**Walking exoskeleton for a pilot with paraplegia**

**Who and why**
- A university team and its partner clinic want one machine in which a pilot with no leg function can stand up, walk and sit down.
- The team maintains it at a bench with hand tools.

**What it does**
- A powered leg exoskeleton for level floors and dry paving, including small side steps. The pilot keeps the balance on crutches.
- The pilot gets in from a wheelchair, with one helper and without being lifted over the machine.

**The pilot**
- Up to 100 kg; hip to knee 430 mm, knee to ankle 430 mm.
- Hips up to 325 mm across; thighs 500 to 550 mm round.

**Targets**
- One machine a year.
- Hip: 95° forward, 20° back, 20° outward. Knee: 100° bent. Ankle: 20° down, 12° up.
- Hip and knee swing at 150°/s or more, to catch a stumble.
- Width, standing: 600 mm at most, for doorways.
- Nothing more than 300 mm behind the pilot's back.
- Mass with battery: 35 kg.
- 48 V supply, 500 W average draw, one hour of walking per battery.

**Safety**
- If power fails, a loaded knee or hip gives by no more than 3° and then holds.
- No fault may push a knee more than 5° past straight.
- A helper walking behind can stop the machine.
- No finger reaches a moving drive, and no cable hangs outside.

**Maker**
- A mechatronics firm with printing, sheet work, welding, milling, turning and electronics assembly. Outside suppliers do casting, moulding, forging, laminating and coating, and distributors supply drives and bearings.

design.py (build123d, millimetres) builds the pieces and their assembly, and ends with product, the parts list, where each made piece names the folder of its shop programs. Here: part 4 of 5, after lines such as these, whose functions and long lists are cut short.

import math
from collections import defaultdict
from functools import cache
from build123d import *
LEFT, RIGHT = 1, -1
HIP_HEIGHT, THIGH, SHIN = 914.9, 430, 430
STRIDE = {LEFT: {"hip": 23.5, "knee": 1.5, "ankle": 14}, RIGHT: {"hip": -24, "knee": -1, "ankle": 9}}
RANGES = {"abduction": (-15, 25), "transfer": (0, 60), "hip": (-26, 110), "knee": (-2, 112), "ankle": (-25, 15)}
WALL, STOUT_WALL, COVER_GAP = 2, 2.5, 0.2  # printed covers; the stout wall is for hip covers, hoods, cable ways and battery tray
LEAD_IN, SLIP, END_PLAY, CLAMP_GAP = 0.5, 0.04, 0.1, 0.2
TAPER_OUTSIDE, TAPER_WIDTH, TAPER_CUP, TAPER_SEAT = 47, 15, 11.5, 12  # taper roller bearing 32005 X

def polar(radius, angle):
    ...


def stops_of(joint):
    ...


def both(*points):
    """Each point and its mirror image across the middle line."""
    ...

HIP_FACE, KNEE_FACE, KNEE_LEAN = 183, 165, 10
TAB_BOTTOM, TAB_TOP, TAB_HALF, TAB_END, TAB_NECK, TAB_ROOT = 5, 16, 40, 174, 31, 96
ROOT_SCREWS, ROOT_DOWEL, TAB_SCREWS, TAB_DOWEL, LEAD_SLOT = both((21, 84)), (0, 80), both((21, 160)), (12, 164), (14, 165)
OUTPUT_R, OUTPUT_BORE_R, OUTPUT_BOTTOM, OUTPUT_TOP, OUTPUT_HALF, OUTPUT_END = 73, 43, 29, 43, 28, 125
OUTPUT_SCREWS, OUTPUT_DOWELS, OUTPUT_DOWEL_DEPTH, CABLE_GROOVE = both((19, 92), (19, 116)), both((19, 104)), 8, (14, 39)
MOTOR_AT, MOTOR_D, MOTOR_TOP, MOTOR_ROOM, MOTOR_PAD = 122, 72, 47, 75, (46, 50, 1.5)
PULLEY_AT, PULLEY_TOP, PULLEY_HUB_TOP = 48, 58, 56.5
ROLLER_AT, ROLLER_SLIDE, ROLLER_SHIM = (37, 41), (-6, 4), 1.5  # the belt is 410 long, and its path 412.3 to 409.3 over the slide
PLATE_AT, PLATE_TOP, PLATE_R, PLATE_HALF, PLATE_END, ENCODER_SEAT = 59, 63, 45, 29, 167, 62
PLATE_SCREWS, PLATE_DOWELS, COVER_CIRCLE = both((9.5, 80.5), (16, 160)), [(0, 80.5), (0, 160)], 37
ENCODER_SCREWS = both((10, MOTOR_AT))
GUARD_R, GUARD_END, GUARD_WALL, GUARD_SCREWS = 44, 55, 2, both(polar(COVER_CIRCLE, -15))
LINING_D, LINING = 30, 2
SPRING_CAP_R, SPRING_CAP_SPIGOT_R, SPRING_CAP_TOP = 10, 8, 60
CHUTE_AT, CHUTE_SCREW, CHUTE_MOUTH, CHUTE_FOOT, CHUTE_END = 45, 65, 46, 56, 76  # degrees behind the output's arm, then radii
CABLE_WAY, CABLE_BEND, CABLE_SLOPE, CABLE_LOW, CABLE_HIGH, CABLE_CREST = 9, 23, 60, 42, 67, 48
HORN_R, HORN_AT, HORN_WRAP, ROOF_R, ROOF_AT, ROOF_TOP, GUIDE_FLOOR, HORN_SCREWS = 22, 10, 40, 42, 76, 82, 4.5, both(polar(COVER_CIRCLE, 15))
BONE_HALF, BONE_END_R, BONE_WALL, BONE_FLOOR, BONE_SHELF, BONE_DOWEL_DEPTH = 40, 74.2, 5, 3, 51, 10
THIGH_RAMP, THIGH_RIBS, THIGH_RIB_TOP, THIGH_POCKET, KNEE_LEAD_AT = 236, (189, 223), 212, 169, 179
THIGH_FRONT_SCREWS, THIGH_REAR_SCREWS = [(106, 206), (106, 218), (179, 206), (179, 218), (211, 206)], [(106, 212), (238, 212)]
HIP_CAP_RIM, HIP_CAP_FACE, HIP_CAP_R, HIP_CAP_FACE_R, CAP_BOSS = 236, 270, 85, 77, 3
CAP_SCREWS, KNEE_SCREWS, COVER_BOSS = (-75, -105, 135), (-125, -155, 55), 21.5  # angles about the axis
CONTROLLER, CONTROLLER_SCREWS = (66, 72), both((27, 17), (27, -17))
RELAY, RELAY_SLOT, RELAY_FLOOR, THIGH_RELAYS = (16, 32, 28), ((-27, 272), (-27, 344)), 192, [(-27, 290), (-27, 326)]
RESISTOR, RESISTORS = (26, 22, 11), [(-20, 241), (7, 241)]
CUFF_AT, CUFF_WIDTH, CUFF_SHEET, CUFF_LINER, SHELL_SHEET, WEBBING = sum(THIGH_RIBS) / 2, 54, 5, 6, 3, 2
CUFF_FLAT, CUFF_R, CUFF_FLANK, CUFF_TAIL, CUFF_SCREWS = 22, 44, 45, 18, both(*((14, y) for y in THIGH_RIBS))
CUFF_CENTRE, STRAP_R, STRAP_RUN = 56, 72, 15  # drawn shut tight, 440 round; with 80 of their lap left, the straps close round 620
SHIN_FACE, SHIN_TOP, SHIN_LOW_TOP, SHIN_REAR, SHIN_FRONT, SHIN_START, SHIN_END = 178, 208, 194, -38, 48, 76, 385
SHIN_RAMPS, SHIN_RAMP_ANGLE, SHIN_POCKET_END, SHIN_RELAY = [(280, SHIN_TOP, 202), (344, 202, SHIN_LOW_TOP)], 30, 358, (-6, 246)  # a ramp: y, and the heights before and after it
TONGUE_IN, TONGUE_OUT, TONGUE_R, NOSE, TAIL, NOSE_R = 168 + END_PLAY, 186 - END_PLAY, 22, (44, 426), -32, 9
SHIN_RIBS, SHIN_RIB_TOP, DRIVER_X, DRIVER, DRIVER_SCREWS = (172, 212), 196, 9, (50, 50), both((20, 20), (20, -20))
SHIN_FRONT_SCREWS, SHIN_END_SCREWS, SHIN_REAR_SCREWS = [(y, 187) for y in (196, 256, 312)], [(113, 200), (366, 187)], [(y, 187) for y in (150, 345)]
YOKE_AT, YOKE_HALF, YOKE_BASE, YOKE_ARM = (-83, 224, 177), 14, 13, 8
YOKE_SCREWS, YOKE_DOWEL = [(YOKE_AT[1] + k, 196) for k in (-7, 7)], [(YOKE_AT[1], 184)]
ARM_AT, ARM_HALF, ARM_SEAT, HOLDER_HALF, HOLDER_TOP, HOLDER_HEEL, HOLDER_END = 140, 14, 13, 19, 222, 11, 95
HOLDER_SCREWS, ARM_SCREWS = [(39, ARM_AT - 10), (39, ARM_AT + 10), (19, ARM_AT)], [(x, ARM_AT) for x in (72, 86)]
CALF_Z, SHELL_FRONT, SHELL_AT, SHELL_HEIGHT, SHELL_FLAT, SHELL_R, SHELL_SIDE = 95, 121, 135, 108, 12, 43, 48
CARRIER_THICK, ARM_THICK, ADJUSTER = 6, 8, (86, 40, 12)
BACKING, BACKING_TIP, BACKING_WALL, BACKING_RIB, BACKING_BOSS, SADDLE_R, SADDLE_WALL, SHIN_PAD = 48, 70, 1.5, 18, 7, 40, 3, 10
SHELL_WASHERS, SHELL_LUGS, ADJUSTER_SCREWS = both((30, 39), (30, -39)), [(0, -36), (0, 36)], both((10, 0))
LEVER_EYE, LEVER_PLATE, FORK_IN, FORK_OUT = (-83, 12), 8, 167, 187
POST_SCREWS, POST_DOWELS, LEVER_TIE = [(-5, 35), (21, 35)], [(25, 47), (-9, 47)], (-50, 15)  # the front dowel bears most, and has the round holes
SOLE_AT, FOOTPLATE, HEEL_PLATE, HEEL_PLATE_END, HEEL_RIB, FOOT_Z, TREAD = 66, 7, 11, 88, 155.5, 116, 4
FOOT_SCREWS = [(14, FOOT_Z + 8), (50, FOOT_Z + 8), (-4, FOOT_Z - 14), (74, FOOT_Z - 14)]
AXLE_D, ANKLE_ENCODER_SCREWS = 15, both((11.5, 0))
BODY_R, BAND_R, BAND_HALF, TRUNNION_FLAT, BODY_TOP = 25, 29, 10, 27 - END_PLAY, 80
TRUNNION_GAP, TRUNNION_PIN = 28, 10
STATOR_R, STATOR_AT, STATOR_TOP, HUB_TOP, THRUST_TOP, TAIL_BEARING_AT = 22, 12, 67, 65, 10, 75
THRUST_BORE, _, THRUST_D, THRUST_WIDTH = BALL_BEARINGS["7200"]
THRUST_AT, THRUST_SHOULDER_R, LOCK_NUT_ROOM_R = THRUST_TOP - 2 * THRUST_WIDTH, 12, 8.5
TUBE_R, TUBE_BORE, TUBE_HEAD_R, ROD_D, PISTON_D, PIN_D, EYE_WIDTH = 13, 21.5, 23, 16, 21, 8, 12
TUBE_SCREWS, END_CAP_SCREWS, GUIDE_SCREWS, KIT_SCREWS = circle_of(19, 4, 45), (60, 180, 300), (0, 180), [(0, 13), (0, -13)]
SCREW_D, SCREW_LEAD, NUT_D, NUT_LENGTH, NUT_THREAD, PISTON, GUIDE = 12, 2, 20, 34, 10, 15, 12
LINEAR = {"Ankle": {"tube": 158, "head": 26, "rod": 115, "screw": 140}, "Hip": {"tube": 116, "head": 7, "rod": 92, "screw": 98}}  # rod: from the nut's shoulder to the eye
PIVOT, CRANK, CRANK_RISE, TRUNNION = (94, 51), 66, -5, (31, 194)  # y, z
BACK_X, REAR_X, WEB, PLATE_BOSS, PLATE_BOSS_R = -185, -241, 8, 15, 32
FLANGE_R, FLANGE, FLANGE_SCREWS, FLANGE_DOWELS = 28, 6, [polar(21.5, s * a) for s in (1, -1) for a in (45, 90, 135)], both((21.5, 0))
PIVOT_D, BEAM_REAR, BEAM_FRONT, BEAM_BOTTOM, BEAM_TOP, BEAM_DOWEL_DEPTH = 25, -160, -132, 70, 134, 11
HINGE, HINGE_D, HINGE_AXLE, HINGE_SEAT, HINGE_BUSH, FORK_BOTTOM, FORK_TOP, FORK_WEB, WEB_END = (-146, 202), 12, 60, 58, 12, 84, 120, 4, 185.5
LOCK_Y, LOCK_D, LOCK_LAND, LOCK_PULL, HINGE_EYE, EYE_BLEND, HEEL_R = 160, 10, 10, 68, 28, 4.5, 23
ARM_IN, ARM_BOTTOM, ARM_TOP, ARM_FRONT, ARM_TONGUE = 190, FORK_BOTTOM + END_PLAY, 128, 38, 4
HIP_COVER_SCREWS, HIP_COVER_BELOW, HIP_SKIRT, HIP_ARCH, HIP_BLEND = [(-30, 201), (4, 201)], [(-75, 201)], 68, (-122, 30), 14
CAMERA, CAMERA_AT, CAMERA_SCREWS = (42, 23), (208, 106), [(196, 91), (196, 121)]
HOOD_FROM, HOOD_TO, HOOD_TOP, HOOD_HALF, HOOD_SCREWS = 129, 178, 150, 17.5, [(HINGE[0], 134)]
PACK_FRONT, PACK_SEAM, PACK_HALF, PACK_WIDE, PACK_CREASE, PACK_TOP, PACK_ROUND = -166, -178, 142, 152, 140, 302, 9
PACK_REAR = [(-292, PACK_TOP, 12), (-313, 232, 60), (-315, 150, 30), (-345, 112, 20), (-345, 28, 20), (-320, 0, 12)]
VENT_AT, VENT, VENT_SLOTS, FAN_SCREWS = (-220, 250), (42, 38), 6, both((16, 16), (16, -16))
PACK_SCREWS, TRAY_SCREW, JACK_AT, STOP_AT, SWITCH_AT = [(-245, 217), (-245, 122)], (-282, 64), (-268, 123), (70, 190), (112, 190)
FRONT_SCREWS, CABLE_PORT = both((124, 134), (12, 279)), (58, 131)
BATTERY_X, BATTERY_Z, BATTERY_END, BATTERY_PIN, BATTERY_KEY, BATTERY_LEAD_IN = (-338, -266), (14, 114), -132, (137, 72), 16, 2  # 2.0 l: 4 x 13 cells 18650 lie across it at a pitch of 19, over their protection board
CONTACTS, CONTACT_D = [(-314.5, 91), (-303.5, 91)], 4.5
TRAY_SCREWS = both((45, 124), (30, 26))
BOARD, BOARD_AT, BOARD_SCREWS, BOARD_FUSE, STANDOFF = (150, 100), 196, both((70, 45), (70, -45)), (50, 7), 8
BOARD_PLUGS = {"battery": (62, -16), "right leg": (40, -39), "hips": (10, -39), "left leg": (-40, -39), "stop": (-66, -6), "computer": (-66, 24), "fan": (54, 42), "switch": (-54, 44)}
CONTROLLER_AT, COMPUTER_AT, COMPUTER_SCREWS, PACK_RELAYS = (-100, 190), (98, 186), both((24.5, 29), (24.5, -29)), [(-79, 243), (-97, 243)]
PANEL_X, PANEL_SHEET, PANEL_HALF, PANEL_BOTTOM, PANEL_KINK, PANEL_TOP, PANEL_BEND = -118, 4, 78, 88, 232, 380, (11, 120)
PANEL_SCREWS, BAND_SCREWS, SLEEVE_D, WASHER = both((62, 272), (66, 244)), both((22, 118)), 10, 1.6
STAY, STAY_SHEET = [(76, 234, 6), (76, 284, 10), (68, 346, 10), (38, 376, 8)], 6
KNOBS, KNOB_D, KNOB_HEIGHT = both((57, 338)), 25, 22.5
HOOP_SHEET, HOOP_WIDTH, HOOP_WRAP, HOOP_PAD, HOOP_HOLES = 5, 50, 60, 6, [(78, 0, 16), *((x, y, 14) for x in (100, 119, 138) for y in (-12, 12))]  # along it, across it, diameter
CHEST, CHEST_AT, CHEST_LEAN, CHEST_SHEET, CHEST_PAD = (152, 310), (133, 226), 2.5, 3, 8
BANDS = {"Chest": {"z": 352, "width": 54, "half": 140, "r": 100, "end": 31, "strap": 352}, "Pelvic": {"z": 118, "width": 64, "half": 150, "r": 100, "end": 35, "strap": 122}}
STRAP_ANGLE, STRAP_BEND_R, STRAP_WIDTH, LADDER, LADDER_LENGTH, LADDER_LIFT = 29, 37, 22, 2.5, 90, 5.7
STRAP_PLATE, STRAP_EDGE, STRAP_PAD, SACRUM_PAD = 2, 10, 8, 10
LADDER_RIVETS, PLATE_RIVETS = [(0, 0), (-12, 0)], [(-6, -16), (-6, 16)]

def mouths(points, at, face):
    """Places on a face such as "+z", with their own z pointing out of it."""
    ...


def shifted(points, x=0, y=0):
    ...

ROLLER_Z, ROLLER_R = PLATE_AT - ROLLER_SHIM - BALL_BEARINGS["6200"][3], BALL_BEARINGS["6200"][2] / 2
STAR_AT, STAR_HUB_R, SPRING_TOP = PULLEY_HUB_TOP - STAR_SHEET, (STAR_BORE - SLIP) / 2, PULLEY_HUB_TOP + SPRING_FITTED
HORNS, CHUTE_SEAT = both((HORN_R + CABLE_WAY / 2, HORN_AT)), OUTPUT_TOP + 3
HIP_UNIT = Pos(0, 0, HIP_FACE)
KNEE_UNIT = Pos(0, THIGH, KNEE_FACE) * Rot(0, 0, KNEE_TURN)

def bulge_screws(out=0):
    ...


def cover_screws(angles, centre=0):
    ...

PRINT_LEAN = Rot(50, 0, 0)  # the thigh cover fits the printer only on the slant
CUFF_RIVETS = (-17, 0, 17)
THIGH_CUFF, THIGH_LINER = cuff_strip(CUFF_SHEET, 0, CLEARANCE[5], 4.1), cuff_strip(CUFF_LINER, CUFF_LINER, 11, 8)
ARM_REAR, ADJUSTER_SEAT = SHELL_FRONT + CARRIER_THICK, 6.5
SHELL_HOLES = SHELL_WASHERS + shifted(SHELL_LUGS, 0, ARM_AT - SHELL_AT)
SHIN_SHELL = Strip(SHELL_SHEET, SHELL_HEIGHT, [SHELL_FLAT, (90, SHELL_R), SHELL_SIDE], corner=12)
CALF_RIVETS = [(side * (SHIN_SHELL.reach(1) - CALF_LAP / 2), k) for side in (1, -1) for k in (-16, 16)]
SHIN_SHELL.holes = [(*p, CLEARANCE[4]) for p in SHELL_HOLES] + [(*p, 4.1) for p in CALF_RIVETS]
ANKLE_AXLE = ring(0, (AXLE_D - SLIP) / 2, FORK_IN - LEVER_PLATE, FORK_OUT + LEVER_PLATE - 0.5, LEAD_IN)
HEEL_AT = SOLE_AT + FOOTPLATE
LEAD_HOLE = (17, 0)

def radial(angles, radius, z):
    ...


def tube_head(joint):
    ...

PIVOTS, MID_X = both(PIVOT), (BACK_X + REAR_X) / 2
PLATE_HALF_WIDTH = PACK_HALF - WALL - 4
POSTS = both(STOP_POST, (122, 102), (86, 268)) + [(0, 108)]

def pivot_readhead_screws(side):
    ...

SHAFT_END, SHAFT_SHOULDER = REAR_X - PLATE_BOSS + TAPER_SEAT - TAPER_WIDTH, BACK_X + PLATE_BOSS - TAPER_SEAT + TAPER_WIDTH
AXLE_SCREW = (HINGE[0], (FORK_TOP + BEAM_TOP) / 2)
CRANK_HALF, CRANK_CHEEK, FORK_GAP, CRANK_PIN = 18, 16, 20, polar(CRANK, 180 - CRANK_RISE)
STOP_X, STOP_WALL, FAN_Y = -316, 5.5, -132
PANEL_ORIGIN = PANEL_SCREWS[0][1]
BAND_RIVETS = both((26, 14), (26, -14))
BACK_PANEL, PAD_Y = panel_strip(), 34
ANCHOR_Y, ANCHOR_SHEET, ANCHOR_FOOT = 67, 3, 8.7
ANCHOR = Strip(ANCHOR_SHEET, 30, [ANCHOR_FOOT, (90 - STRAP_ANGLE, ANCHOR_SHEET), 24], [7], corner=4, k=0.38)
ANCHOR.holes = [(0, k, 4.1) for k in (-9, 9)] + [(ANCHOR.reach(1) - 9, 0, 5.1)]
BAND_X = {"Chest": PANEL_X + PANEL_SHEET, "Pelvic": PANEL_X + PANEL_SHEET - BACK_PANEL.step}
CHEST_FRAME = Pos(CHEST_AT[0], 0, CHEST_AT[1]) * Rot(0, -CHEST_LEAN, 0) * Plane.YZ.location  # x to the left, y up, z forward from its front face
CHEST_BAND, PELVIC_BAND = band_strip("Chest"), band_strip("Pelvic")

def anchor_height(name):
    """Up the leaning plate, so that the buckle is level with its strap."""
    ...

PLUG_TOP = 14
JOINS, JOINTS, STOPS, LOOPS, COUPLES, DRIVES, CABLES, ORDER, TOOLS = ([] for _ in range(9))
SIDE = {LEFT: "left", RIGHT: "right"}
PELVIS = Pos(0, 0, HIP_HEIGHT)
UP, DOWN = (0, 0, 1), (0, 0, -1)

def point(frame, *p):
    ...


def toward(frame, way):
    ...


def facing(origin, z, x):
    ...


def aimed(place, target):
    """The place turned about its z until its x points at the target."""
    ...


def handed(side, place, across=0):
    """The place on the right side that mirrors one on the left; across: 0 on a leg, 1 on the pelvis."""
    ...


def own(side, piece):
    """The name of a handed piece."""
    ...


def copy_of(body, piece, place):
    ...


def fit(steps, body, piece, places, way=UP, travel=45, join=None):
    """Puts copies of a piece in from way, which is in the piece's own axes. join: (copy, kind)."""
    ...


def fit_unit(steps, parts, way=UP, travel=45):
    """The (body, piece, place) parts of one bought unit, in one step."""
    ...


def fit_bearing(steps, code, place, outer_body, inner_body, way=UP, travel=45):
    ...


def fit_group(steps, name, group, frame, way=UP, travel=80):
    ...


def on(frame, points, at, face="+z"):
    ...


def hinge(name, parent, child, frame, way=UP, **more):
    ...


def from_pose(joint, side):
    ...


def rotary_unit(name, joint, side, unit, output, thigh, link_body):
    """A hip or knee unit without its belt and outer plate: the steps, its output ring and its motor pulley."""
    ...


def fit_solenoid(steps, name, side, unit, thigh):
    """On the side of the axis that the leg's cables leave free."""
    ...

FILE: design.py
def close_unit(steps, name, side, unit, thigh, bone, motor_pulley):
    """From outside: the belt into the bone's channel, the gear pulley into the belt, the brake's star into the pulley, and the outer plate with its tensioner, encoder and solenoid."""
    band = fit(steps, thigh, "Belt", unit)
    COUPLES.append({"follows": f"{name} motor", "drive": f"{name} input", "between": [motor_pulley, fit(steps, f"{name} input", "Gear pulley", unit)], "belt": band})
    for piece, z in (("Brake lining", STAR_AT - LINING), ("Brake star", STAR_AT), ("Disc spring", PULLEY_HUB_TOP), ("Spring cap", 0), ("Sunk screw M5x12", SPRING_CAP_TOP)):
        fit(steps, f"{name} input", piece, unit * Pos(0, 0, z))
    group, roller = [], []
    fit(group, thigh, "Bearing housing", unit)
    fit(group, thigh, "Motor encoder", unit * Pos(0, MOTOR_AT, ENCODER_SEAT))
    fit(group, thigh, "Button screw M2.5x5", on(unit, ENCODER_SCREWS, ENCODER_SEAT + 1.6))
    fit_solenoid(group, name, side, unit, thigh)
    fit(group, thigh, "Belt guard", unit, DOWN)
    fit(group, thigh, "Button screw M3x5", on(unit, GUARD_SCREWS, PLATE_AT - GUARD_WALL, "-z"))
    pin = fit(roller, thigh, "Roller pin", unit * Pos(*ROLLER_AT))
    fit(roller, thigh, "Roller bearing", unit * Pos(*ROLLER_AT, ROLLER_Z), join=(pin, "press"))  # its outer ring turns with the belt; drawn as one piece
    fit(roller, thigh, "Roller shim", unit * Pos(*ROLLER_AT, PLATE_AT - ROLLER_SHIM))
    fit_group(group, f"{name} tensioner", roller, unit, DOWN)
    fit(group, thigh, "Button screw M5x12", on(unit, [ROLLER_AT], PLATE_TOP))
    fit(steps, thigh, "Dowel 4x10", on(unit, PLATE_DOWELS, PLATE_AT - 6.5), join=(bone, "press"))
    fit_group(steps, f"{name} outer plate", group, unit)
    fit(steps, thigh, "Sunk screw M4x10", on(unit, PLATE_SCREWS, PLATE_TOP))


def chute_place(side):
    return leg_frames(side)[0] * HIP_UNIT * Rot(0, 0, 270 - side * CHUTE_AT)


def guide_cables(steps, side, arm, thigh):
    """The chute on the hip's output ring, and the guide on its outer plate."""
    thigh_at, group = leg_frames(side)[1], []
    fit(steps, arm, "Cable chute", chute_place(side))
    fit(steps, arm, "Button screw M3x8", on(chute_place(side), [(CHUTE_SCREW, 0)], CHUTE_SEAT))
    guide = fit(group, thigh, "Cable guide", thigh_at * HIP_UNIT)
    seats = [thigh_at * handed(side, place) for place in mouths(cover_screws(CAP_SCREWS), HIP_FACE + ROOF_TOP, "+z")]
    fit(group, thigh, "Insert M3", seats, join=(guide, "press"))  # knurled and set with heat
    fit_group(steps, f"{thigh} cable guide", group, thigh_at)
    fit(steps, thigh, "Button screw M3x8", on(thigh_at * HIP_UNIT, HORN_SCREWS, PLATE_TOP + GUIDE_FLOOR))


def linear_unit(name, joint, frame, length, span, parent):
    """A ball-screw actuator in its trunnions, with its eye so far out: the steps, and its motor."""
    steps, body, rod, screw = [], f"{name} actuator", f"{name} rod", f"{name} screw"
    eye, nut_at = frame * Pos(0, 0, -length), frame * Pos(0, 0, LINEAR[joint]["rod"] - length)
    housing = fit(steps, body, "Actuator body", frame)
    stator = fit(steps, body, "Frameless stator", frame, travel=80, join=(housing, "glue"))
    spindle = []
    shaft, ball = fit_unit(spindle, [(screw, f"{joint} ball screw", frame), (rod, f"{joint} ball nut", nut_at)])  # the nut never leaves its screw
    for z in (THRUST_AT, THRUST_AT + THRUST_WIDTH):  # back to back; the lock nut preloads them through the rotor hub
        fit_bearing(spindle, "7200", frame * Pos(0, 0, z), body, screw, travel=100)
    fit(spindle, screw, "Key 2x2x14", frame * Pos(0, 2.8, STATOR_AT + 10), (0, 1, 0))
    fit_group(steps, f"{name} spindle", spindle, frame, DOWN, 100)
    rotor = []
    hub = fit(rotor, screw, "Rotor hub", frame)
    magnets = fit(rotor, screw, "Frameless rotor", frame, travel=60, join=(hub, "glue"))
    fit_group(steps, f"{name} rotor", rotor, frame, travel=90)
    fit(steps, screw, "Lock nut M8", frame * Pos(0, 0, HUB_TOP))
    cap = []
    end_cap = fit(cap, body, "End cap", frame)
    JOINS.append([fit_bearing(cap, "686", frame * Pos(0, 0, TAIL_BEARING_AT), body, screw, DOWN)[0], end_cap, "press"])
    fit(cap, body, "Cable sleeve", frame * Pos(*LEAD_HOLE, BODY_TOP + 3), join=(end_cap, "press"))
    fit_group(steps, f"{name} end cap", cap, frame)
    fit(steps, body, "Sunk screw M3x8", [frame * place for place in radial(END_CAP_SCREWS, BODY_R, BODY_TOP - 5)])
    fit(steps, screw, "Encoder magnet", frame * Pos(0, 0, BODY_TOP), join=(shaft, "glue"))
    fit(steps, body, "Screw encoder", frame * Pos(0, 0, BODY_TOP + 3))
    fit(steps, body, "Screw M3x12", on(frame, KIT_SCREWS, BODY_TOP + 10))
    push_rod = fit(steps, rod, f"{joint} rod", eye, DOWN, 160)
    tube = fit(steps, body, f"{joint} tube", frame, DOWN, round(length) + 20)
    fit(steps, body, f"Screw M4x{LINEAR[joint]['head'] + 9}", on(frame, TUBE_SCREWS, tube_head(joint), "-z"))
    guide_at = frame * Pos(0, 0, 2 - LINEAR[joint]["tube"])
    fit(steps, body, "Guide bush", guide_at, DOWN, 110, join=(tube, "press"))
    fit(steps, body, "Set screw M3x4", [guide_at * place for place in radial(GUIDE_SCREWS, TUBE_R, GUIDE / 2)])
    fit(steps, rod, "Eye bush", on(eye, [(0, 0)], -EYE_WIDTH / 2, "+y"), join=(push_rod, "press"))
    hinge(body, parent, body, frame, (0, 1, 0), range=[-6, 6])
    JOINTS.append({"name": rod, "type": "slide", "on": body, "moves": rod, "at": point(eye, 0, 0, 0), "axis": toward(frame, DOWN), "range": [round(end - length, 2) for end in span]})
    hinge(screw, body, screw, frame)
    COUPLES.append({"follows": screw, "drive": rod, "ratio": 360 / SCREW_LEAD, "between": [shaft, ball], "unit": True})
    return steps, [stator, magnets]


def fit_eye_pin(steps, body, piece, head, width):
    """A shoulder screw through both cheeks of a fork; its lock nut is only drawn up snug."""
    under = head * Pos(0, 0, -width) * Rot(180, 0, 0)
    fit(steps, body, piece, head, travel=55)
    fit(steps, body, "Washer M6", under, travel=15)
    fit(steps, body, "Lock nut M6", under * Pos(0, 0, WASHER), travel=15)


def leg_frames(side):
    pose = STRIDE[side]
    hip = PELVIS * facing((0, 0, 0), (0, side, 0), (side, 0, 0))
    thigh = hip * Rot(0, 0, -side * pose["hip"])
    shin = thigh * Pos(0, THIGH) * Rot(0, 0, side * pose["knee"])
    return hip, thigh, shin, shin * Pos(0, SHIN) * Rot(0, 0, -side * pose["ankle"])


def ankle_eye(angle):
    return (Pos(0, SHIN) * Rot(0, 0, -angle) * Pos(*LEVER_EYE, YOKE_AT[2])).position


def ankle_actuator(side):
    way = (Vector(YOKE_AT) - ankle_eye(STRIDE[side]["ankle"])).normalized()
    return leg_frames(side)[2] * handed(side, facing(YOKE_AT, way, (-way.Y, way.X, 0))) * Rot(0, 0, 90 - 90 * side)

def build_foot(steps, side, shin_at, foot_at, bone):
    shin, foot = f"{SIDE[side]} shin", f"{SIDE[side]} foot"
    at = lambda *args: [foot_at * handed(side, place) for place in mouths(*args)]
    axle = fit(steps, shin, "Ankle axle", shin_at * Pos(0, SHIN))
    fit(steps, shin, "Set screw M4x12", on(shin_at, [(0, (TONGUE_IN + TONGUE_OUT) / 2)], SHIN + AXLE_D / 2 + 11, "+y"))
    fit(steps, shin, "Encoder magnet", shin_at * Pos(0, SHIN, ANKLE_AXLE[2][1] - 2.5), join=(axle, "glue"))
    group = []
    inner = fit(group, foot, "Inner lever", foot_at * Pos(0, 0, FORK_IN - LEVER_PLATE / 2) * Rot(0, 90 - 90 * side, 0) * Pos(0, 0, -LEVER_PLATE / 2))
    fit(group, foot, "Ankle bush", at([(0, 0)], FORK_IN, "-z"), DOWN, join=(inner, "press"))
    fit_group(steps, f"{foot} inner lever", group, foot_at, DOWN)
    group, sole_at = [], foot_at * facing((0, HEEL_AT, FOOT_Z), (0, -1, 0), (side, 0, 0))
    bracket = fit(group, foot, own(side, "Foot bracket"), foot_at)
    plate = fit(group, foot, own(side, "Footplate"), sole_at)
    fit(group, foot, "Sunk screw M5x16", at(FOOT_SCREWS, SOLE_AT, "-y"))
    fit(group, foot, own(side, "Pressure sole"), sole_at * Pos(0, 0, FOOTPLATE), join=(plate, "glue"))
    fit(group, foot, "Heel tread", sole_at * Pos(0, 0, -HEEL_PLATE - TREAD), DOWN, join=(bracket, "glue"))
    fit(group, foot, "Toe tread", sole_at * Pos(0, 0, -HEEL_PLATE - TREAD), DOWN, join=(plate, "glue"))
    fit(group, foot, "Tip tread", sole_at * Pos(0, 0, -TREAD), DOWN, join=(plate, "glue"))
    fit(group, foot, "Heel block", sole_at * Pos(0, 0, -HEEL_PLATE - TREAD), DOWN, join=(plate, "glue"))
    fit_group(steps, f"{foot} plate", group, foot_at, (0, 1, 0))
    fit(steps, foot, "Lever spacer", at([LEVER_TIE], FORK_IN, "+z"))
    group = []
    outer = fit(group, foot, own(side, "Outer lever"), foot_at * Pos(0, 0, FORK_OUT))
    fit(group, foot, "Ankle bush", at([(0, 0)], FORK_OUT, "+z"), DOWN, join=(outer, "press"))
    fit_group(steps, f"{foot} outer lever", group, foot_at)
    face = FORK_OUT + LEVER_PLATE
    fit(steps, foot, "Dowel 6x36", at(POST_DOWELS, face - 36, "+z"), join=(bracket, "press"))
    fit(steps, foot, "Sunk screw M6x35", at(POST_SCREWS, face, "+z"))
    fit(steps, foot, "Sunk screw M5x35", at([LEVER_TIE], face, "+z"))
    fit(steps, foot, "Ankle encoder", foot_at * Pos(0, 0, face))
    fit(steps, foot, "Button screw M2.5x8", at(ANKLE_ENCODER_SCREWS, face + 3, "+z"))
    hinge(f"{SIDE[side]} ankle", shin, foot, foot_at * Pos(0, 0, YOKE_AT[2]), (0, 0, -side), range=from_pose("ankle", side))
    STOPS.extend({"joint": f"{SIDE[side]} ankle", "at": end - STRIDE[side]["ankle"], "between": [bracket, bone]} for end in stops_of("ankle"))


def build_shell(steps, side, shin_at):
    shin, group = f"{SIDE[side]} shin", []
    at = lambda *args: [shin_at * handed(side, place) for place in mouths(*args)]
    forward = lambda x, y: shin_at * handed(side, facing((x, y, CALF_Z), (1, 0, 0), (0, 0, -1)))
    shell_at = shin_at * handed(side, facing((SHELL_FRONT, SHELL_AT, CALF_Z), (-1, 0, 0), (0, 0, 1)))
    outside = lambda p, lift: shell_at * SHIN_SHELL.at(*p, -lift) * Rot(180, 0, 0)
    backing = fit(group, shin, "Shell backing", shell_at * Pos(0, 0, SHELL_SHEET))
    fit(group, shin, "Insert M4", [outside(p, -SHELL_SHEET - 0.3) for p in SHELL_HOLES], join=(backing, "press"))  # knurled and set with heat
    fit(group, shin, "Shin liner", shell_at * Pos(0, 0, SHELL_SHEET + BACKING), join=(backing, "glue"))
    shell = fit(group, shin, "Shin shell", shell_at, DOWN, 110)
    fit(group, shin, "Shell washer", [outside(p, 0) for p in SHELL_WASHERS])
    fit(group, shin, "Sunk screw M4x12", [outside(p, 3) for p in SHELL_WASHERS])
    fit(group, shin, "Shell carrier", forward(SHELL_FRONT, ARM_AT))
    fit(group, shin, "Sunk screw M4x14", on(forward(SHELL_FRONT, ARM_AT), SHELL_LUGS, CARRIER_THICK))
    depth = SHELL_SHEET + SHELL_R + SHELL_SIDE + SHELL_R + SHELL_SHEET + WEBBING
    fit(group, shin, "Calf tab", forward(SHELL_FRONT - depth, SHELL_AT) * Rot(0, 0, 90 - 90 * side), DOWN)
    fit(group, shin, "Calf strap", forward(SHELL_FRONT - depth - WEBBING, SHELL_AT) * Rot(0, 0, 90 + 90 * side), DOWN)
    fit(group, shin, "Rivet 4x5", [outside(p, WEBBING) for p in CALF_RIVETS])
    fit(group, shin, "Shell arm", shin_at * Pos(0, ARM_AT) * (Location() if side == LEFT else Rot(0, 0, 180)), (1, 0, 0))
    fit(group, shin, "Adjuster", forward(ARM_REAR + ARM_THICK, ARM_AT))
    fit(group, shin, "Screw M5x20", on(forward(ARM_REAR + ARM_THICK, ARM_AT), ADJUSTER_SCREWS, ADJUSTER_SEAT))
    fit(steps, shin, "Arm holder", shin_at * Pos(0, ARM_AT) * Rot(0, 0, 90 - 90 * side))
    fit(steps, shin, "Screw M6x25", at(HOLDER_SCREWS, HOLDER_TOP, "+z"))
    fit_group(steps, f"{shin} shell", group, shin_at, DOWN, 120)
    fit(steps, shin, "Screw M5x20", at(ARM_SCREWS, HOLDER_TOP - 4, "+z"))
    TOOLS.append({"on": shell, "at": point(shin_at, side * 50, SHELL_AT + 60, CALF_Z), "payload_kg": 6})


def build_leg(side):
    """The leg from the hip unit down: its steps."""
    name, steps = SIDE[side], []
    arm, thigh, shin, foot = (f"{name} {link}" for link in ("hip arm", "thigh", "shin", "foot"))
    hip_at, thigh_at, shin_at, foot_at = leg_frames(side)
    on_thigh = lambda *args: [thigh_at * handed(side, place) for place in mouths(*args)]
    on_shin = lambda *args: [shin_at * handed(side, place) for place in mouths(*args)]
    hinge(f"{name} hip", arm, thigh, hip_at * HIP_UNIT, (0, 0, -side), range=from_pose("hip", side))
    hinge(f"{name} knee", thigh, shin, shin_at * Pos(0, 0, KNEE_FACE), (0, 0, side), range=from_pose("knee", side))
    bone = fit(steps, thigh, own(side, "Thigh bone"), thigh_at)
    for joint, unit, output, link_body in (("Hip", thigh_at * HIP_UNIT, hip_at * HIP_UNIT * Rot(0, 0, 180), arm), ("Knee", thigh_at * handed(side, KNEE_UNIT), shin_at * Pos(0, 0, KNEE_FACE), shin)):
        axis = f"{name} {joint.lower()}"
        group, ring_copy, pulley = rotary_unit(axis, joint, side, unit, output, thigh, link_body)
        fit(group, link_body, "Dowel 6x16", on(output, OUTPUT_DOWELS, OUTPUT_BOTTOM + 8.5, "-z"), join=(ring_copy, "press"))
        fit_group(steps, f"{axis} unit", group, unit, DOWN)
        fit(steps, thigh, "Screw M6x16", on(unit, TAB_SCREWS, TAB_BOTTOM + 6.5, "-z"))
        fit(steps, thigh, "Screw M6x25", on(unit, ROOT_SCREWS, TAB_BOTTOM + 6.5, "-z"))
        close_unit(steps, axis, side, unit, thigh, bone, pulley)
    guide_cables(steps, side, arm, thigh)
    fit(steps, thigh, "Brake resistor", on_thigh(RESISTORS, HIP_FACE + TAB_TOP + BONE_FLOOR, "+z"), join=(bone, "glue"))
    board = thigh_at * Pos(0, CUFF_AT, THIGH_RIB_TOP)
    fit(steps, thigh, "Motor controller", board)
    fit(steps, thigh, "Screw M3x10", on(board, CONTROLLER_SCREWS, 4.6))
    fit(steps, thigh, "Brake relay", on_thigh(THIGH_RELAYS, RELAY_FLOOR, "+z"), join=(bone, "glue"))

    group = []
    shin_bone = fit(group, shin, own(side, "Shin bone"), shin_at)
    board = shin_at * Pos(side * DRIVER_X, sum(SHIN_RIBS) / 2, SHIN_RIB_TOP) * Rot(0, 0, 90 - 90 * side)
    fit(group, shin, "Motor driver", board)
    fit(group, shin, "Screw M3x10", on(board, DRIVER_SCREWS, 4.6))
    fit(group, shin, "Brake relay", on_shin([SHIN_RELAY], SHIN_FACE + BONE_FLOOR, "+z"), join=(shin_bone, "glue"))
    fit(group, shin, "Dowel 6x16", on_shin(YOKE_DOWEL, SHIN_REAR + 8, "-x"), join=(shin_bone, "press"))
    bracket, yoke_at = [], shin_at * Pos(side * YOKE_AT[0], *YOKE_AT[1:]) * Rot(0, 0, 90 - 90 * side)
    yoke = fit(bracket, shin, "Yoke", yoke_at)
    for way, face in ((1, "+z"), (-1, "-z")):
        fit(bracket, shin, "Trunnion bush", on(yoke_at, [(0, 0)], way * TRUNNION_GAP, face), DOWN, 20, join=(yoke, "press"))
    fit_group(group, f"{shin} yoke", bracket, yoke_at, (-1, 0, 0))
    fit(group, shin, "Screw M6x20", on_shin(YOKE_SCREWS, SHIN_REAR - YOKE_BASE + 6.5, "-x"))
    build_foot(group, side, shin_at, foot_at, shin_bone)
    reach = lambda angle: (Vector(YOKE_AT) - ankle_eye(angle)).length
    actuator, motor = linear_unit(f"{name} ankle", "Ankle", ankle_actuator(side), reach(STRIDE[side]["ankle"]), map(reach, RANGES["ankle"]), shin)
    fit_group(group, f"{name} ankle actuator", actuator, yoke_at, (-1, 0, 0))
    for way, face in ((1, "+z"), (-1, "-z")):
        fit(group, f"{name} ankle actuator", "Trunnion pin", on(yoke_at, [(0, 0)], way * (TRUNNION_FLAT + TRUNNION_PIN), face))
    eye = foot_at * Pos(side * LEVER_EYE[0], LEVER_EYE[1])
    fit_eye_pin(group, foot, "Lever pin", eye * Pos(0, 0, FORK_OUT + LEVER_PLATE), FORK_OUT - FORK_IN + 2 * LEVER_PLATE)
    LOOPS.append({"between": [f"{name} ankle rod", foot], "at": point(eye, 0, 0, YOKE_AT[2]), "axis": toward(eye, UP)})
    DRIVES.append({"joint": f"{name} ankle", "by": motor, "rated": 90, "peak": 150, "speed": 100, "brake": False})  # 0.42 N m on a lead of 2 give 1190 N, on a lever of 78 to 83
    fit_group(steps, f"{name} lower leg", group, shin_at, DOWN)
    fit(steps, shin, "Screw M6x20", on_shin(OUTPUT_SCREWS, SHIN_FACE + 8, "-z"))
    build_shell(steps, side, shin_at)

    group, inner = [], HIP_FACE + TAB_TOP
    cuff_at = thigh_at * facing((0, CUFF_AT, inner), DOWN, (-side, 0, 0))
    cuff = fit(group, thigh, "Thigh cuff", cuff_at)
    fit(group, thigh, "Thigh liner", cuff_at * Pos(0, 0, CUFF_SHEET), (0, 1, 0), 60, join=(cuff, "glue"))
    fit_group(steps, f"{thigh} cuff", group, thigh_at, DOWN)
    fit(steps, thigh, "Button screw M5x16", on_thigh(CUFF_SCREWS, inner - CUFF_SHEET, "-z"))
    for strap, radius, way in (("Thigh tab", STRAP_R, 1), ("Thigh strap", STRAP_R + WEBBING, -1)):
        fit(steps, thigh, strap, cuff_at * facing((way * (radius + WEBBING), 0, CUFF_CENTRE), (-way, 0, 0), UP), (0, -way * side, 0), 60)
        fit(steps, thigh, "Rivet 4x7", [cuff_at * THIGH_CUFF.at(way * (THIGH_CUFF.reach(1) - CUFF_TAIL / 2), k, -WEBBING) * Rot(180, 0, 0) for k in CUFF_RIVETS], travel=15)
    TOOLS.append({"on": cuff, "at": point(thigh_at, 0, CUFF_AT, inner - CUFF_CENTRE), "payload_kg": 10})

    fit(steps, shin, own(side, "Shin cover"), shin_at, travel=90)
    fit(steps, shin, "Button screw M3x8", on_shin(SHIN_FRONT_SCREWS + SHIN_END_SCREWS, SHIN_FRONT + COVER_GAP + WALL, "+x") + on_shin(SHIN_REAR_SCREWS, SHIN_REAR - COVER_GAP - WALL, "-x"), travel=15)
    half = BONE_HALF + COVER_GAP + WALL
    fit(steps, thigh, own(side, "Thigh cover"), thigh_at * PRINT_LEAN.inverse(), toward(PRINT_LEAN, UP), 90)
    fit(steps, thigh, "Button screw M3x8", on_thigh(THIGH_FRONT_SCREWS, half, "+x") + on_thigh(THIGH_REAR_SCREWS, -half, "-x"), travel=15)
    fit(steps, thigh, "Button screw M3x6", [thigh_at * handed(side, place) for place in bulge_screws(COVER_GAP + WALL)])
    fit(steps, thigh, "Screw M3x25", on_thigh(cover_screws(KNEE_SCREWS, THIGH), KNEE_FACE + PLATE_TOP + COVER_BOSS, "+z"))
    return steps


def hip_actuator(side):
    eye = Vector(MID_X, PIVOT[0] + CRANK_PIN[0], PIVOT[1] + CRANK_PIN[1])
    way = (Vector(MID_X, *TRUNNION) - eye).normalized()
    return PELVIS * handed(side, facing((MID_X, *TRUNNION), way, (0, way.Z, -way.Y)), 1)


def build_hip(steps, side, post):
    """The hip beam on its shaft, and behind the backplate its crank and actuator."""
    name, beam = SIDE[side], f"{SIDE[side]} hip beam"
    axis = PELVIS * Pos(0, side * PIVOT[0], PIVOT[1]) * Plane.YZ.location
    group = []
    shaft = fit(group, beam, "Pivot shaft", axis)
    fit(group, beam, "Dowel 6x16", on(axis, FLANGE_DOWELS, BEAM_REAR - FLANGE), join=(shaft, "press"))
    beam_copy = fit(group, beam, own(side, "Hip beam"), PELVIS, (1, 0, 0))
    fit(group, beam, "Screw M6x25", on(axis, FLANGE_SCREWS, BEAM_FRONT - 9))
    fit_group(steps, beam, group, axis, UP, 140)
    fit(steps, beam, "Pivot spacer", axis * Pos(0, 0, MID_X + CRANK_HALF), DOWN, 90)
    fit(steps, beam, "Key 8x7x36", [axis * Rot(0, 0, turn) * Pos(0, PIVOT_D / 2 - 4, MID_X) for turn in (0, 180)], (0, 1, 0), 15)
    reach = lambda angle: (Vector(TRUNNION) - Vector(PIVOT) - Vector(polar(CRANK, 180 - CRANK_RISE + angle))).length
    group, motor = linear_unit(f"{name} abduction", "Hip", hip_actuator(side), reach(0), map(reach, RANGES["abduction"]), "pelvis")
    crank = fit(group, beam, own(side, "Crank"), axis * Pos(0, 0, MID_X), (0, -1, 0))
    eye = axis * Pos(side * CRANK_PIN[0], CRANK_PIN[1], MID_X)
    fit_eye_pin(group, beam, "Crank pin", eye * Pos(0, 0, CRANK_CHEEK), 2 * CRANK_CHEEK)
    fit(group, beam, "Pivot encoder ring", axis * Pos(0, 0, MID_X - CRANK_HALF - 5), DOWN, join=(crank, "glue"))
    fit_group(steps, f"{name} abduction drive", group, axis, DOWN)
    fit(steps, f"{name} abduction actuator", "Trunnion pin", on(PELVIS, [(side * TRUNNION[0], TRUNNION[1])], MID_X + TRUNNION_FLAT + TRUNNION_PIN, "+x"))
    fit(steps, beam, "Pivot spacer", axis * Pos(0, 0, MID_X - CRANK_HALF - 13), DOWN)
    hinge(f"{name} abduction", "pelvis", beam, axis * Pos(0, 0, MID_X), (0, 0, side), range=from_pose("abduction", side))
    STOPS.extend({"joint": f"{name} abduction", "at": end, "between": [crank, post]} for end in stops_of("abduction"))
    LOOPS.append({"between": [f"{name} abduction rod", beam], "at": point(eye, 0, 0, 0), "axis": toward(eye, UP)})
    DRIVES.append({"joint": f"{name} abduction", "by": motor, "rated": 69, "peak": 150, "speed": 65, "brake": False})  # the same 1190 N, on a lever of 58 to 66
    return beam_copy


def frame_side(piece, face, way):
    """One plate of the pelvis with its bearings and bushes: the steps."""
    steps, out, back = [], "+x" if way > 0 else "-x", "-x" if way > 0 else "+x"
    plate = fit(steps, "pelvis", piece, PELVIS)
    for side, place in zip(SIDE, on(PELVIS, PIVOTS, face + way * (PLATE_BOSS - TAPER_SEAT), out)):
        JOINS.append([fit_unit(steps, [("pelvis", "Taper cup", place), (f"{SIDE[side]} hip beam", "Taper cone", place)])[0], plate, "press"])
    fit(steps, "pelvis", "Trunnion bush", on(PELVIS, both(TRUNNION), face, out), DOWN, join=(plate, "press"))
    return steps


def build_torso(steps):
    group, stay, front = [], [], []
    panel_at = PELVIS * facing((PANEL_X, 0, PANEL_ORIGIN), (1, 0, 0), DOWN)
    band_at = {name: PELVIS * facing((BAND_X[name], 0, band["z"]), (1, 0, 0), (0, 1, 0)) for name, band in BANDS.items()}
    panel = fit(group, "pelvis", "Back panel", panel_at)
    bands = {"Chest": fit(group, "pelvis", "Chest band", band_at["Chest"])}
    hoop = fit(group, "pelvis", "Chest hoop", band_at["Chest"] * Pos(0, 0, SHELL_SHEET), (0, 1, 0), 60)
    fit(stay, "pelvis", "Back stay", PELVIS * Plane.YZ.offset(PANEL_X - STAY_SHEET).location)
    fit(stay, "pelvis", "Sunk screw M6x12", on(PELVIS, KNOBS, PANEL_X, "+x"))
    fit(stay, "pelvis", "Ball knob", on(PELVIS, KNOBS, PANEL_X - STAY_SHEET, "-x"))
    fit_group(group, "back stay", stay, PELVIS, (-1, 0, 0))
    fit(group, "pelvis", "Rivet 4x18", on(band_at["Chest"], BAND_RIVETS, SHELL_SHEET + HOOP_SHEET))
    fit(group, "pelvis", "Hoop liner", band_at["Chest"] * Pos(0, 0, SHELL_SHEET + HOOP_SHEET), travel=20, join=(hoop, "glue"))
    fit_group(steps, "torso shell", group, PELVIS, (1, 0, 0), 220)
    bands["Pelvic"] = fit(steps, "pelvis", "Pelvic band", band_at["Pelvic"], travel=220)
    seats = on(PELVIS, PANEL_SCREWS, PANEL_X + PANEL_SHEET, "+x") + on(PELVIS, BAND_SCREWS, BAND_X["Pelvic"] + SHELL_SHEET, "+x")
    fit(steps, "pelvis", "Large washer", seats)
    fit(steps, "pelvis", "Button screw M6x16", [place * Pos(0, 0, WASHER) for place in seats])
    fit(steps, "pelvis", "Back pad", [panel_at * Pos(14, y, PANEL_SHEET) for y in (-PAD_Y, PAD_Y)], join=(panel, "glue"))
    fit(steps, "pelvis", "Sacrum pad", band_at["Pelvic"] * Pos(0, 0, SHELL_SHEET), join=(bands["Pelvic"], "glue"))
    chest_at = PELVIS * CHEST_FRAME
    plate = fit(front, "pelvis", "Chest plate", chest_at * Pos(0, 0, -CHEST_SHEET))
    ladders = []
    for (name, strip), side in ((pair, side) for pair in (("Chest", CHEST_BAND), ("Pelvic", PELVIC_BAND)) for side in SIDE):
        anchor = chest_at * facing((side * ANCHOR_Y, anchor_height(name), -CHEST_SHEET), DOWN, (side, 0, 0))
        fit(front, "pelvis", "Buckle anchor", anchor)
        fit(front, "pelvis", "Rivet 4x6", on(anchor, [(0, -9), (0, 9)], -CHEST_SHEET, "-z"))
        mount = anchor * ANCHOR.at(*ANCHOR.holes[-1][:2])
        root = band_at[name] * strip.at(*strip.holes[side == RIGHT][:2]) * Rot(0, 0, 90 - 90 * side)
        ladders.append((aimed(mount, root), root * Pos(0, 0, -STRAP_PLATE), bands[name]))
    fit(front, "pelvis", "Chest pad", chest_at * Pos(0, 0, -CHEST_SHEET - CHEST_PAD), DOWN, join=(plate, "glue"))
    for mount, root, _ in ladders:  # the buckles open and ratchet tight; they are drawn shut
        fit(steps, "pelvis", "Strap plate", root, DOWN, 30)
        fit(steps, "pelvis", "Rivet 5x5", on(root, PLATE_RIVETS, 0, "-z"), travel=15)
        fit_unit(steps, [("pelvis", "Ladder strap", root), ("pelvis", "Buckle", mount)], DOWN, 30)
        fit(steps, "pelvis", "Rivet 5x7.5", on(root, LADDER_RIVETS, -LADDER, "-z"), travel=15)
    fit_group(steps, "chest plate", front, PELVIS, (-1, 0, 0), 60)
    for mount, root, band in ladders:
        fit(steps, "pelvis", "Rivet 5x5", on(mount, [(0, 0)], -2, "-z"), travel=15)
        fit(steps, "pelvis", "Rivet pad", root * Pos(0, 0, STRAP_PLATE + SHELL_SHEET), travel=15, join=(band, "glue"))
    TOOLS.append({"on": bands["Pelvic"], "at": point(PELVIS, 0, 0, BANDS["Pelvic"]["z"]), "payload_kg": 68})  # a pilot of 100 kg, less the legs


def build_backpack(steps):
    board = PELVIS * facing((REAR_X - WEB - STANDOFF, 0, BOARD_AT), (-1, 0, 0), (0, -1, 0))
    fit(steps, "pelvis", "Standoff", on(board, BOARD_SCREWS, -STANDOFF))
    fit(steps, "pelvis", "Power board", board)
    fit(steps, "pelvis", "Screw M3x6", on(board, BOARD_SCREWS, 1.6))
    group = []
    tray = fit(group, "pelvis", "Battery tray", PELVIS)
    socket = fit(group, "pelvis", "Battery socket", PELVIS, (0, -1, 0), join=(tray, "glue"))
    fit(group, "pelvis", "Battery contact", on(PELVIS, CONTACTS, BATTERY_END - 11, "+y"), join=(socket, "press"))
    fit(group, "pelvis", "Insert M3", on(PELVIS, [TRAY_SCREW], WALL + COVER_GAP - PACK_WIDE, "-y"), join=(tray, "press"))  # knurled and set with heat
    fit_group(steps, "battery tray", group, PELVIS, (-1, 0, 0))
    fit(steps, "pelvis", "Screw M4x12", on(PELVIS, TRAY_SCREWS, REAR_X - WEB - 4, "-x"))
    group = []
    fit(group, "pelvis", "Backpack shell", PELVIS)
    fan_at = on(PELVIS, [VENT_AT], FAN_Y, "+y")[0]
    fit(group, "pelvis", "Fan", fan_at)
    fit(group, "pelvis", "Tapping screw", on(fan_at, FAN_SCREWS, 10))
    fit(group, "pelvis", "Stop button", on(PELVIS, [STOP_AT], STOP_X, "-x"))
    fit(group, "pelvis", "Stop button nut", on(PELVIS, [STOP_AT], STOP_X + STOP_WALL, "+x"))
    fit(group, "pelvis", "Power switch", on(PELVIS, [SWITCH_AT], STOP_X, "-x"))
    fit(group, "pelvis", "Switch nut", on(PELVIS, [SWITCH_AT], STOP_X + STOP_WALL, "+x"))
    fit(group, "pelvis", "Crutch socket", on(PELVIS, [JACK_AT], -PACK_WIDE, "-y"))
    fit(group, "pelvis", "Socket nut", on(PELVIS, [JACK_AT], WALL - PACK_WIDE, "+y"))
    fit_group(steps, "backpack shell", group, PELVIS, (-1, 0, 0), 190)
    fit(steps, "pelvis", "Button screw M3x10", on(PELVIS, PACK_SCREWS, PLATE_HALF_WIDTH + 4.5, "+y") + on(PELVIS, PACK_SCREWS[:1], -PLATE_HALF_WIDTH - 4.5, "-y"))
    fit(steps, "pelvis", "Button screw M3x8", on(PELVIS, [TRAY_SCREW], -PACK_WIDE, "-y"))
    fit(steps, "pelvis", "Battery", PELVIS, (0, 1, 0), 300)
    pin_at = on(PELVIS, [BATTERY_PIN], PACK_REAR[3][0], "-x")[0]
    fit(steps, "battery pin", "Battery pin", pin_at)
    JOINTS.append({"name": "battery pin", "type": "slide", "on": "pelvis", "moves": "battery pin", "at": point(pin_at, 0, 0, 0), "axis": toward(pin_at, UP), "range": [0, 35], "loose": True})  # locked by its balls until its button is pressed

def hang_leg(steps, side, beam_copy):
    name = SIDE[side]
    beam, arm, thigh = f"{name} hip beam", f"{name} hip arm", f"{name} thigh"
    at = lambda *args: [PELVIS * handed(side, place, 1) for place in mouths(*args)]
    leg, group = build_leg(side), []
    arm_copy = fit(group, arm, own(side, "Hip arm"), PELVIS)
    fit(group, arm, "Hinge bush", at([HINGE], ARM_BOTTOM + LEAD_IN, "+z") + at([HINGE], FORK_TOP - END_PLAY - LEAD_IN, "-z"), DOWN, join=(arm_copy, "press"))
    fit_group(leg, arm, group, PELVIS, (0, -side, 0))
    fit(leg, arm, "Screw M6x25", at(OUTPUT_SCREWS, ARM_IN + 9, "-y"))
    if side == LEFT:
        camera = PELVIS * Pos(ARM_FRONT, *CAMERA_AT) * Plane.YZ.location
        fit(leg, arm, "Depth camera", camera)
        fit(leg, arm, "Screw M3x25", at(CAMERA_SCREWS, ARM_FRONT + CAMERA[1] - 4, "+x"))
    fit_group(steps, f"{name} leg", leg, PELVIS, (0, side, 0), 120)
    fit(steps, beam, "Hinge axle", at([HINGE], BEAM_TOP - HINGE_SEAT, "+z"), travel=70)
    fit(steps, beam, "Set screw M4x8", at([AXLE_SCREW], HINGE[1] + (HINGE_D - SLIP) / 2 + 8, "+y"))
    fit(steps, beam, "Beam hood", PELVIS * (Location() if side == LEFT else Pos(2 * HINGE[0], 0, 0) * Rot(0, 0, 180)))
    fit(steps, beam, "Screw M3x20", at(HOOD_SCREWS, HOOD_TOP - 2, "+z"))
    fit(steps, arm, own(side, "Hip cover"), PELVIS, (0, side, 0), 70)
    fit(steps, arm, "Button screw M3x8", at(HIP_COVER_SCREWS, ARM_TOP + COVER_GAP + STOUT_WALL, "+z"), travel=15)
    below = [copy_of(arm, "Button screw M3x8", place) for place in at(HIP_COVER_BELOW, ARM_BOTTOM - COVER_GAP - STOUT_WALL, "-z")]
    steps.append({"put": below, "path": [[0, 0, -35], [-400, 0, 0]]})  # from behind, then up between the drum and the cover's skirt
    thigh_at = leg_frames(side)[1]
    fit(steps, thigh, own(side, "Hip cap"), thigh_at)
    fit(steps, thigh, "Button screw M3x8", [thigh_at * handed(side, place) for place in mouths(cover_screws(CAP_SCREWS), HIP_FACE + ROOF_TOP + CAP_BOSS, "+z")])
    pin_at = at([(HINGE[0], LOCK_Y)], HOOD_TOP, "+z")[0]
    pin = fit(steps, f"{name} lock pin", "Lock pin", pin_at, travel=100)
    JOINTS.append({"name": f"{name} lock pin", "type": "slide", "on": beam, "moves": f"{name} lock pin", "at": point(pin_at, 0, 0, 0), "axis": list(UP), "range": [0, LOCK_PULL], "loose": True})  # locked by its balls until its button is pressed; pulled so far, it frees the arm
    hinge(f"{name} transfer", beam, arm, at([HINGE], BEAM_TOP, "+z")[0], (0, 0, side), range=from_pose("transfer", side), after={f"{name} lock pin": LOCK_PULL}, holds_by=[pin, arm_copy])
    STOPS.extend({"joint": f"{name} transfer", "at": end, "between": [arm_copy, beam_copy]} for end in RANGES["transfer"])


def behind_backplate(at):
    return PELVIS * facing((BACK_X, *at), (-1, 0, 0), (0, -1, 0))


def build():
    steps = ORDER
    steps += frame_side("Backplate", BACK_X, 1)
    posts = fit(steps, "pelvis", "Frame post", on(PELVIS, POSTS, REAR_X, "+x"), DOWN)
    fit(steps, "pelvis", "Screw M6x20", on(PELVIS, POSTS, BACK_X + WEB, "+x"))
    fit(steps, "pelvis", "Panel spacer", on(PELVIS, PANEL_SCREWS, BACK_X + WEB, "+x"))
    fit(steps, "pelvis", "Band spacer", on(PELVIS, BAND_SCREWS, BACK_X + WEB, "+x"))
    fit(steps, "pelvis", "Sunk screw M6x20", on(PELVIS, PANEL_SCREWS + BAND_SCREWS, BACK_X, "-x"))
    fit(steps, "pelvis", "Motor controller", behind_backplate(CONTROLLER_AT))
    fit(steps, "pelvis", "Screw M3x10", on(behind_backplate(CONTROLLER_AT), CONTROLLER_SCREWS, 4.6))
    fit(steps, "pelvis", "Computer", behind_backplate(COMPUTER_AT))
    fit(steps, "pelvis", "Screw M2.5x10", on(behind_backplate(COMPUTER_AT), COMPUTER_SCREWS, 4.6))
    fit(steps, "pelvis", "Brake relay", [behind_backplate(at) for at in PACK_RELAYS], join=("Backplate-1", "glue"))
    fit(steps, "pelvis", "Backpack front", PELVIS, (1, 0, 0), 80)
    fit(steps, "pelvis", "Button screw M3x16", on(PELVIS, FRONT_SCREWS, PACK_FRONT - 3, "+x"))
    beams = {side: build_hip(steps, side, post) for side, post in zip(SIDE, posts)}
    rear = frame_side("Rear plate", REAR_X, -1)
    for side in SIDE:
        fit(rear, "pelvis", "Pivot encoder", PELVIS * Pos(REAR_X, side * PIVOT[0], pivot_readhead_screws(side)[0][1]) * Plane.YZ.location)
        fit(rear, "pelvis", "Button screw M2.5x8", on(PELVIS, pivot_readhead_screws(side), REAR_X + 1.6, "+x"))
    fit_group(steps, "rear plate", rear, PELVIS, (-1, 0, 0))
    fit(steps, "pelvis", "Screw M6x20", on(PELVIS, POSTS, REAR_X - WEB, "-x"))
    for side in SIDE:
        fit(steps, f"{SIDE[side]} abduction actuator", "Trunnion pin", on(PELVIS, [(side * TRUNNION[0], TRUNNION[1])], MID_X - TRUNNION_FLAT - TRUNNION_PIN, "-x"))
        end = on(PELVIS, [(side * PIVOT[0], PIVOT[1])], SHAFT_END - 4.5, "-x")
        fit(steps, f"{SIDE[side]} hip beam", "End washer", end)
        fit(steps, f"{SIDE[side]} hip beam", "Sunk screw M8x20", end)
    for side in SIDE:
        hang_leg(steps, side, beams[side])
    build_torso(steps)
    build_backpack(steps)


# ---------------------------------------------------------------- cables
# Each ends in a keyed plug, and is tied down on both sides of a joint; plugs and ties are left out

POWER, FEED, BUS, SIGNAL = (7.5, "black rubber"), (6, "black rubber"), (4, "#25282b rubber"), (2, "black rubber")
HEAVY_PHASES, PHASES, RELAY_LEAD = (6.5, "black rubber"), (4, "black rubber"), (5, "black rubber")
BOARD_FACE, PLUGS_X, THIGH_PLUGS = REAR_X - WEB - STANDOFF - 1.6, BACK_X - PLUG_TOP, THIGH_RIB_TOP + PLUG_TOP


def board_plug(name):
    return BOARD_FACE, -BOARD_PLUGS[name][0], BOARD_AT + BOARD_PLUGS[name][1]


def bend(centre, radius, start, end):
    """Points round a bend, each with its heading."""
    count = math.ceil(abs(end - start) / 30)
    return [(*shifted([polar(radius, a)], *centre)[0], *polar(1, a + math.copysign(90, end - start))) for a in (start + (end - start) * k / count for k in range(count + 1))]


def over_hip(side, lift=0):
    """Up the chute, onto the guide's rear horn, through its throat and off its front horn. lift: how far the cable lies over the one on the floor."""
    slope, (front, rear), radius = math.radians(CABLE_SLOPE), HORNS, HORNS[0][0]
    foot = CABLE_CREST + (CABLE_HIGH - CABLE_LOW) / math.tan(slope) + 2 * CABLE_BEND * math.tan(slope / 2)
    rise = [] if lift else bend((foot, CABLE_LOW + CABLE_BEND), CABLE_BEND, 270, 270 - CABLE_SLOPE)
    rise += bend((CABLE_CREST, CABLE_HIGH - CABLE_BEND), CABLE_BEND + lift, 90 - CABLE_SLOPE, 90)
    chute = 270 - CHUTE_AT + STRIDE[side]["hip"]
    away = Vector(polar(CABLE_CREST, chute)) + Vector(polar(CABLE_BEND, chute + 90)) - Vector(rear)
    meets = math.degrees(math.atan2(away.Y, away.X) + math.acos((CABLE_BEND + radius) / away.length))
    across = bend(rear, radius, meets, 0) + bend(front, radius, 180, 180 - HORN_WRAP)[1:]
    return ((f"{SIDE[side]} hip arm", chute_place(side), [(r, 0, z, dr, 0, dz) for r, z, dr, dz in rise]),
            (f"{SIDE[side]} thigh", leg_frames(side)[1] * HIP_UNIT, [(side * x, y, CABLE_HIGH + lift, side * dx, dy, 0) for x, y, dx, dy in across]))
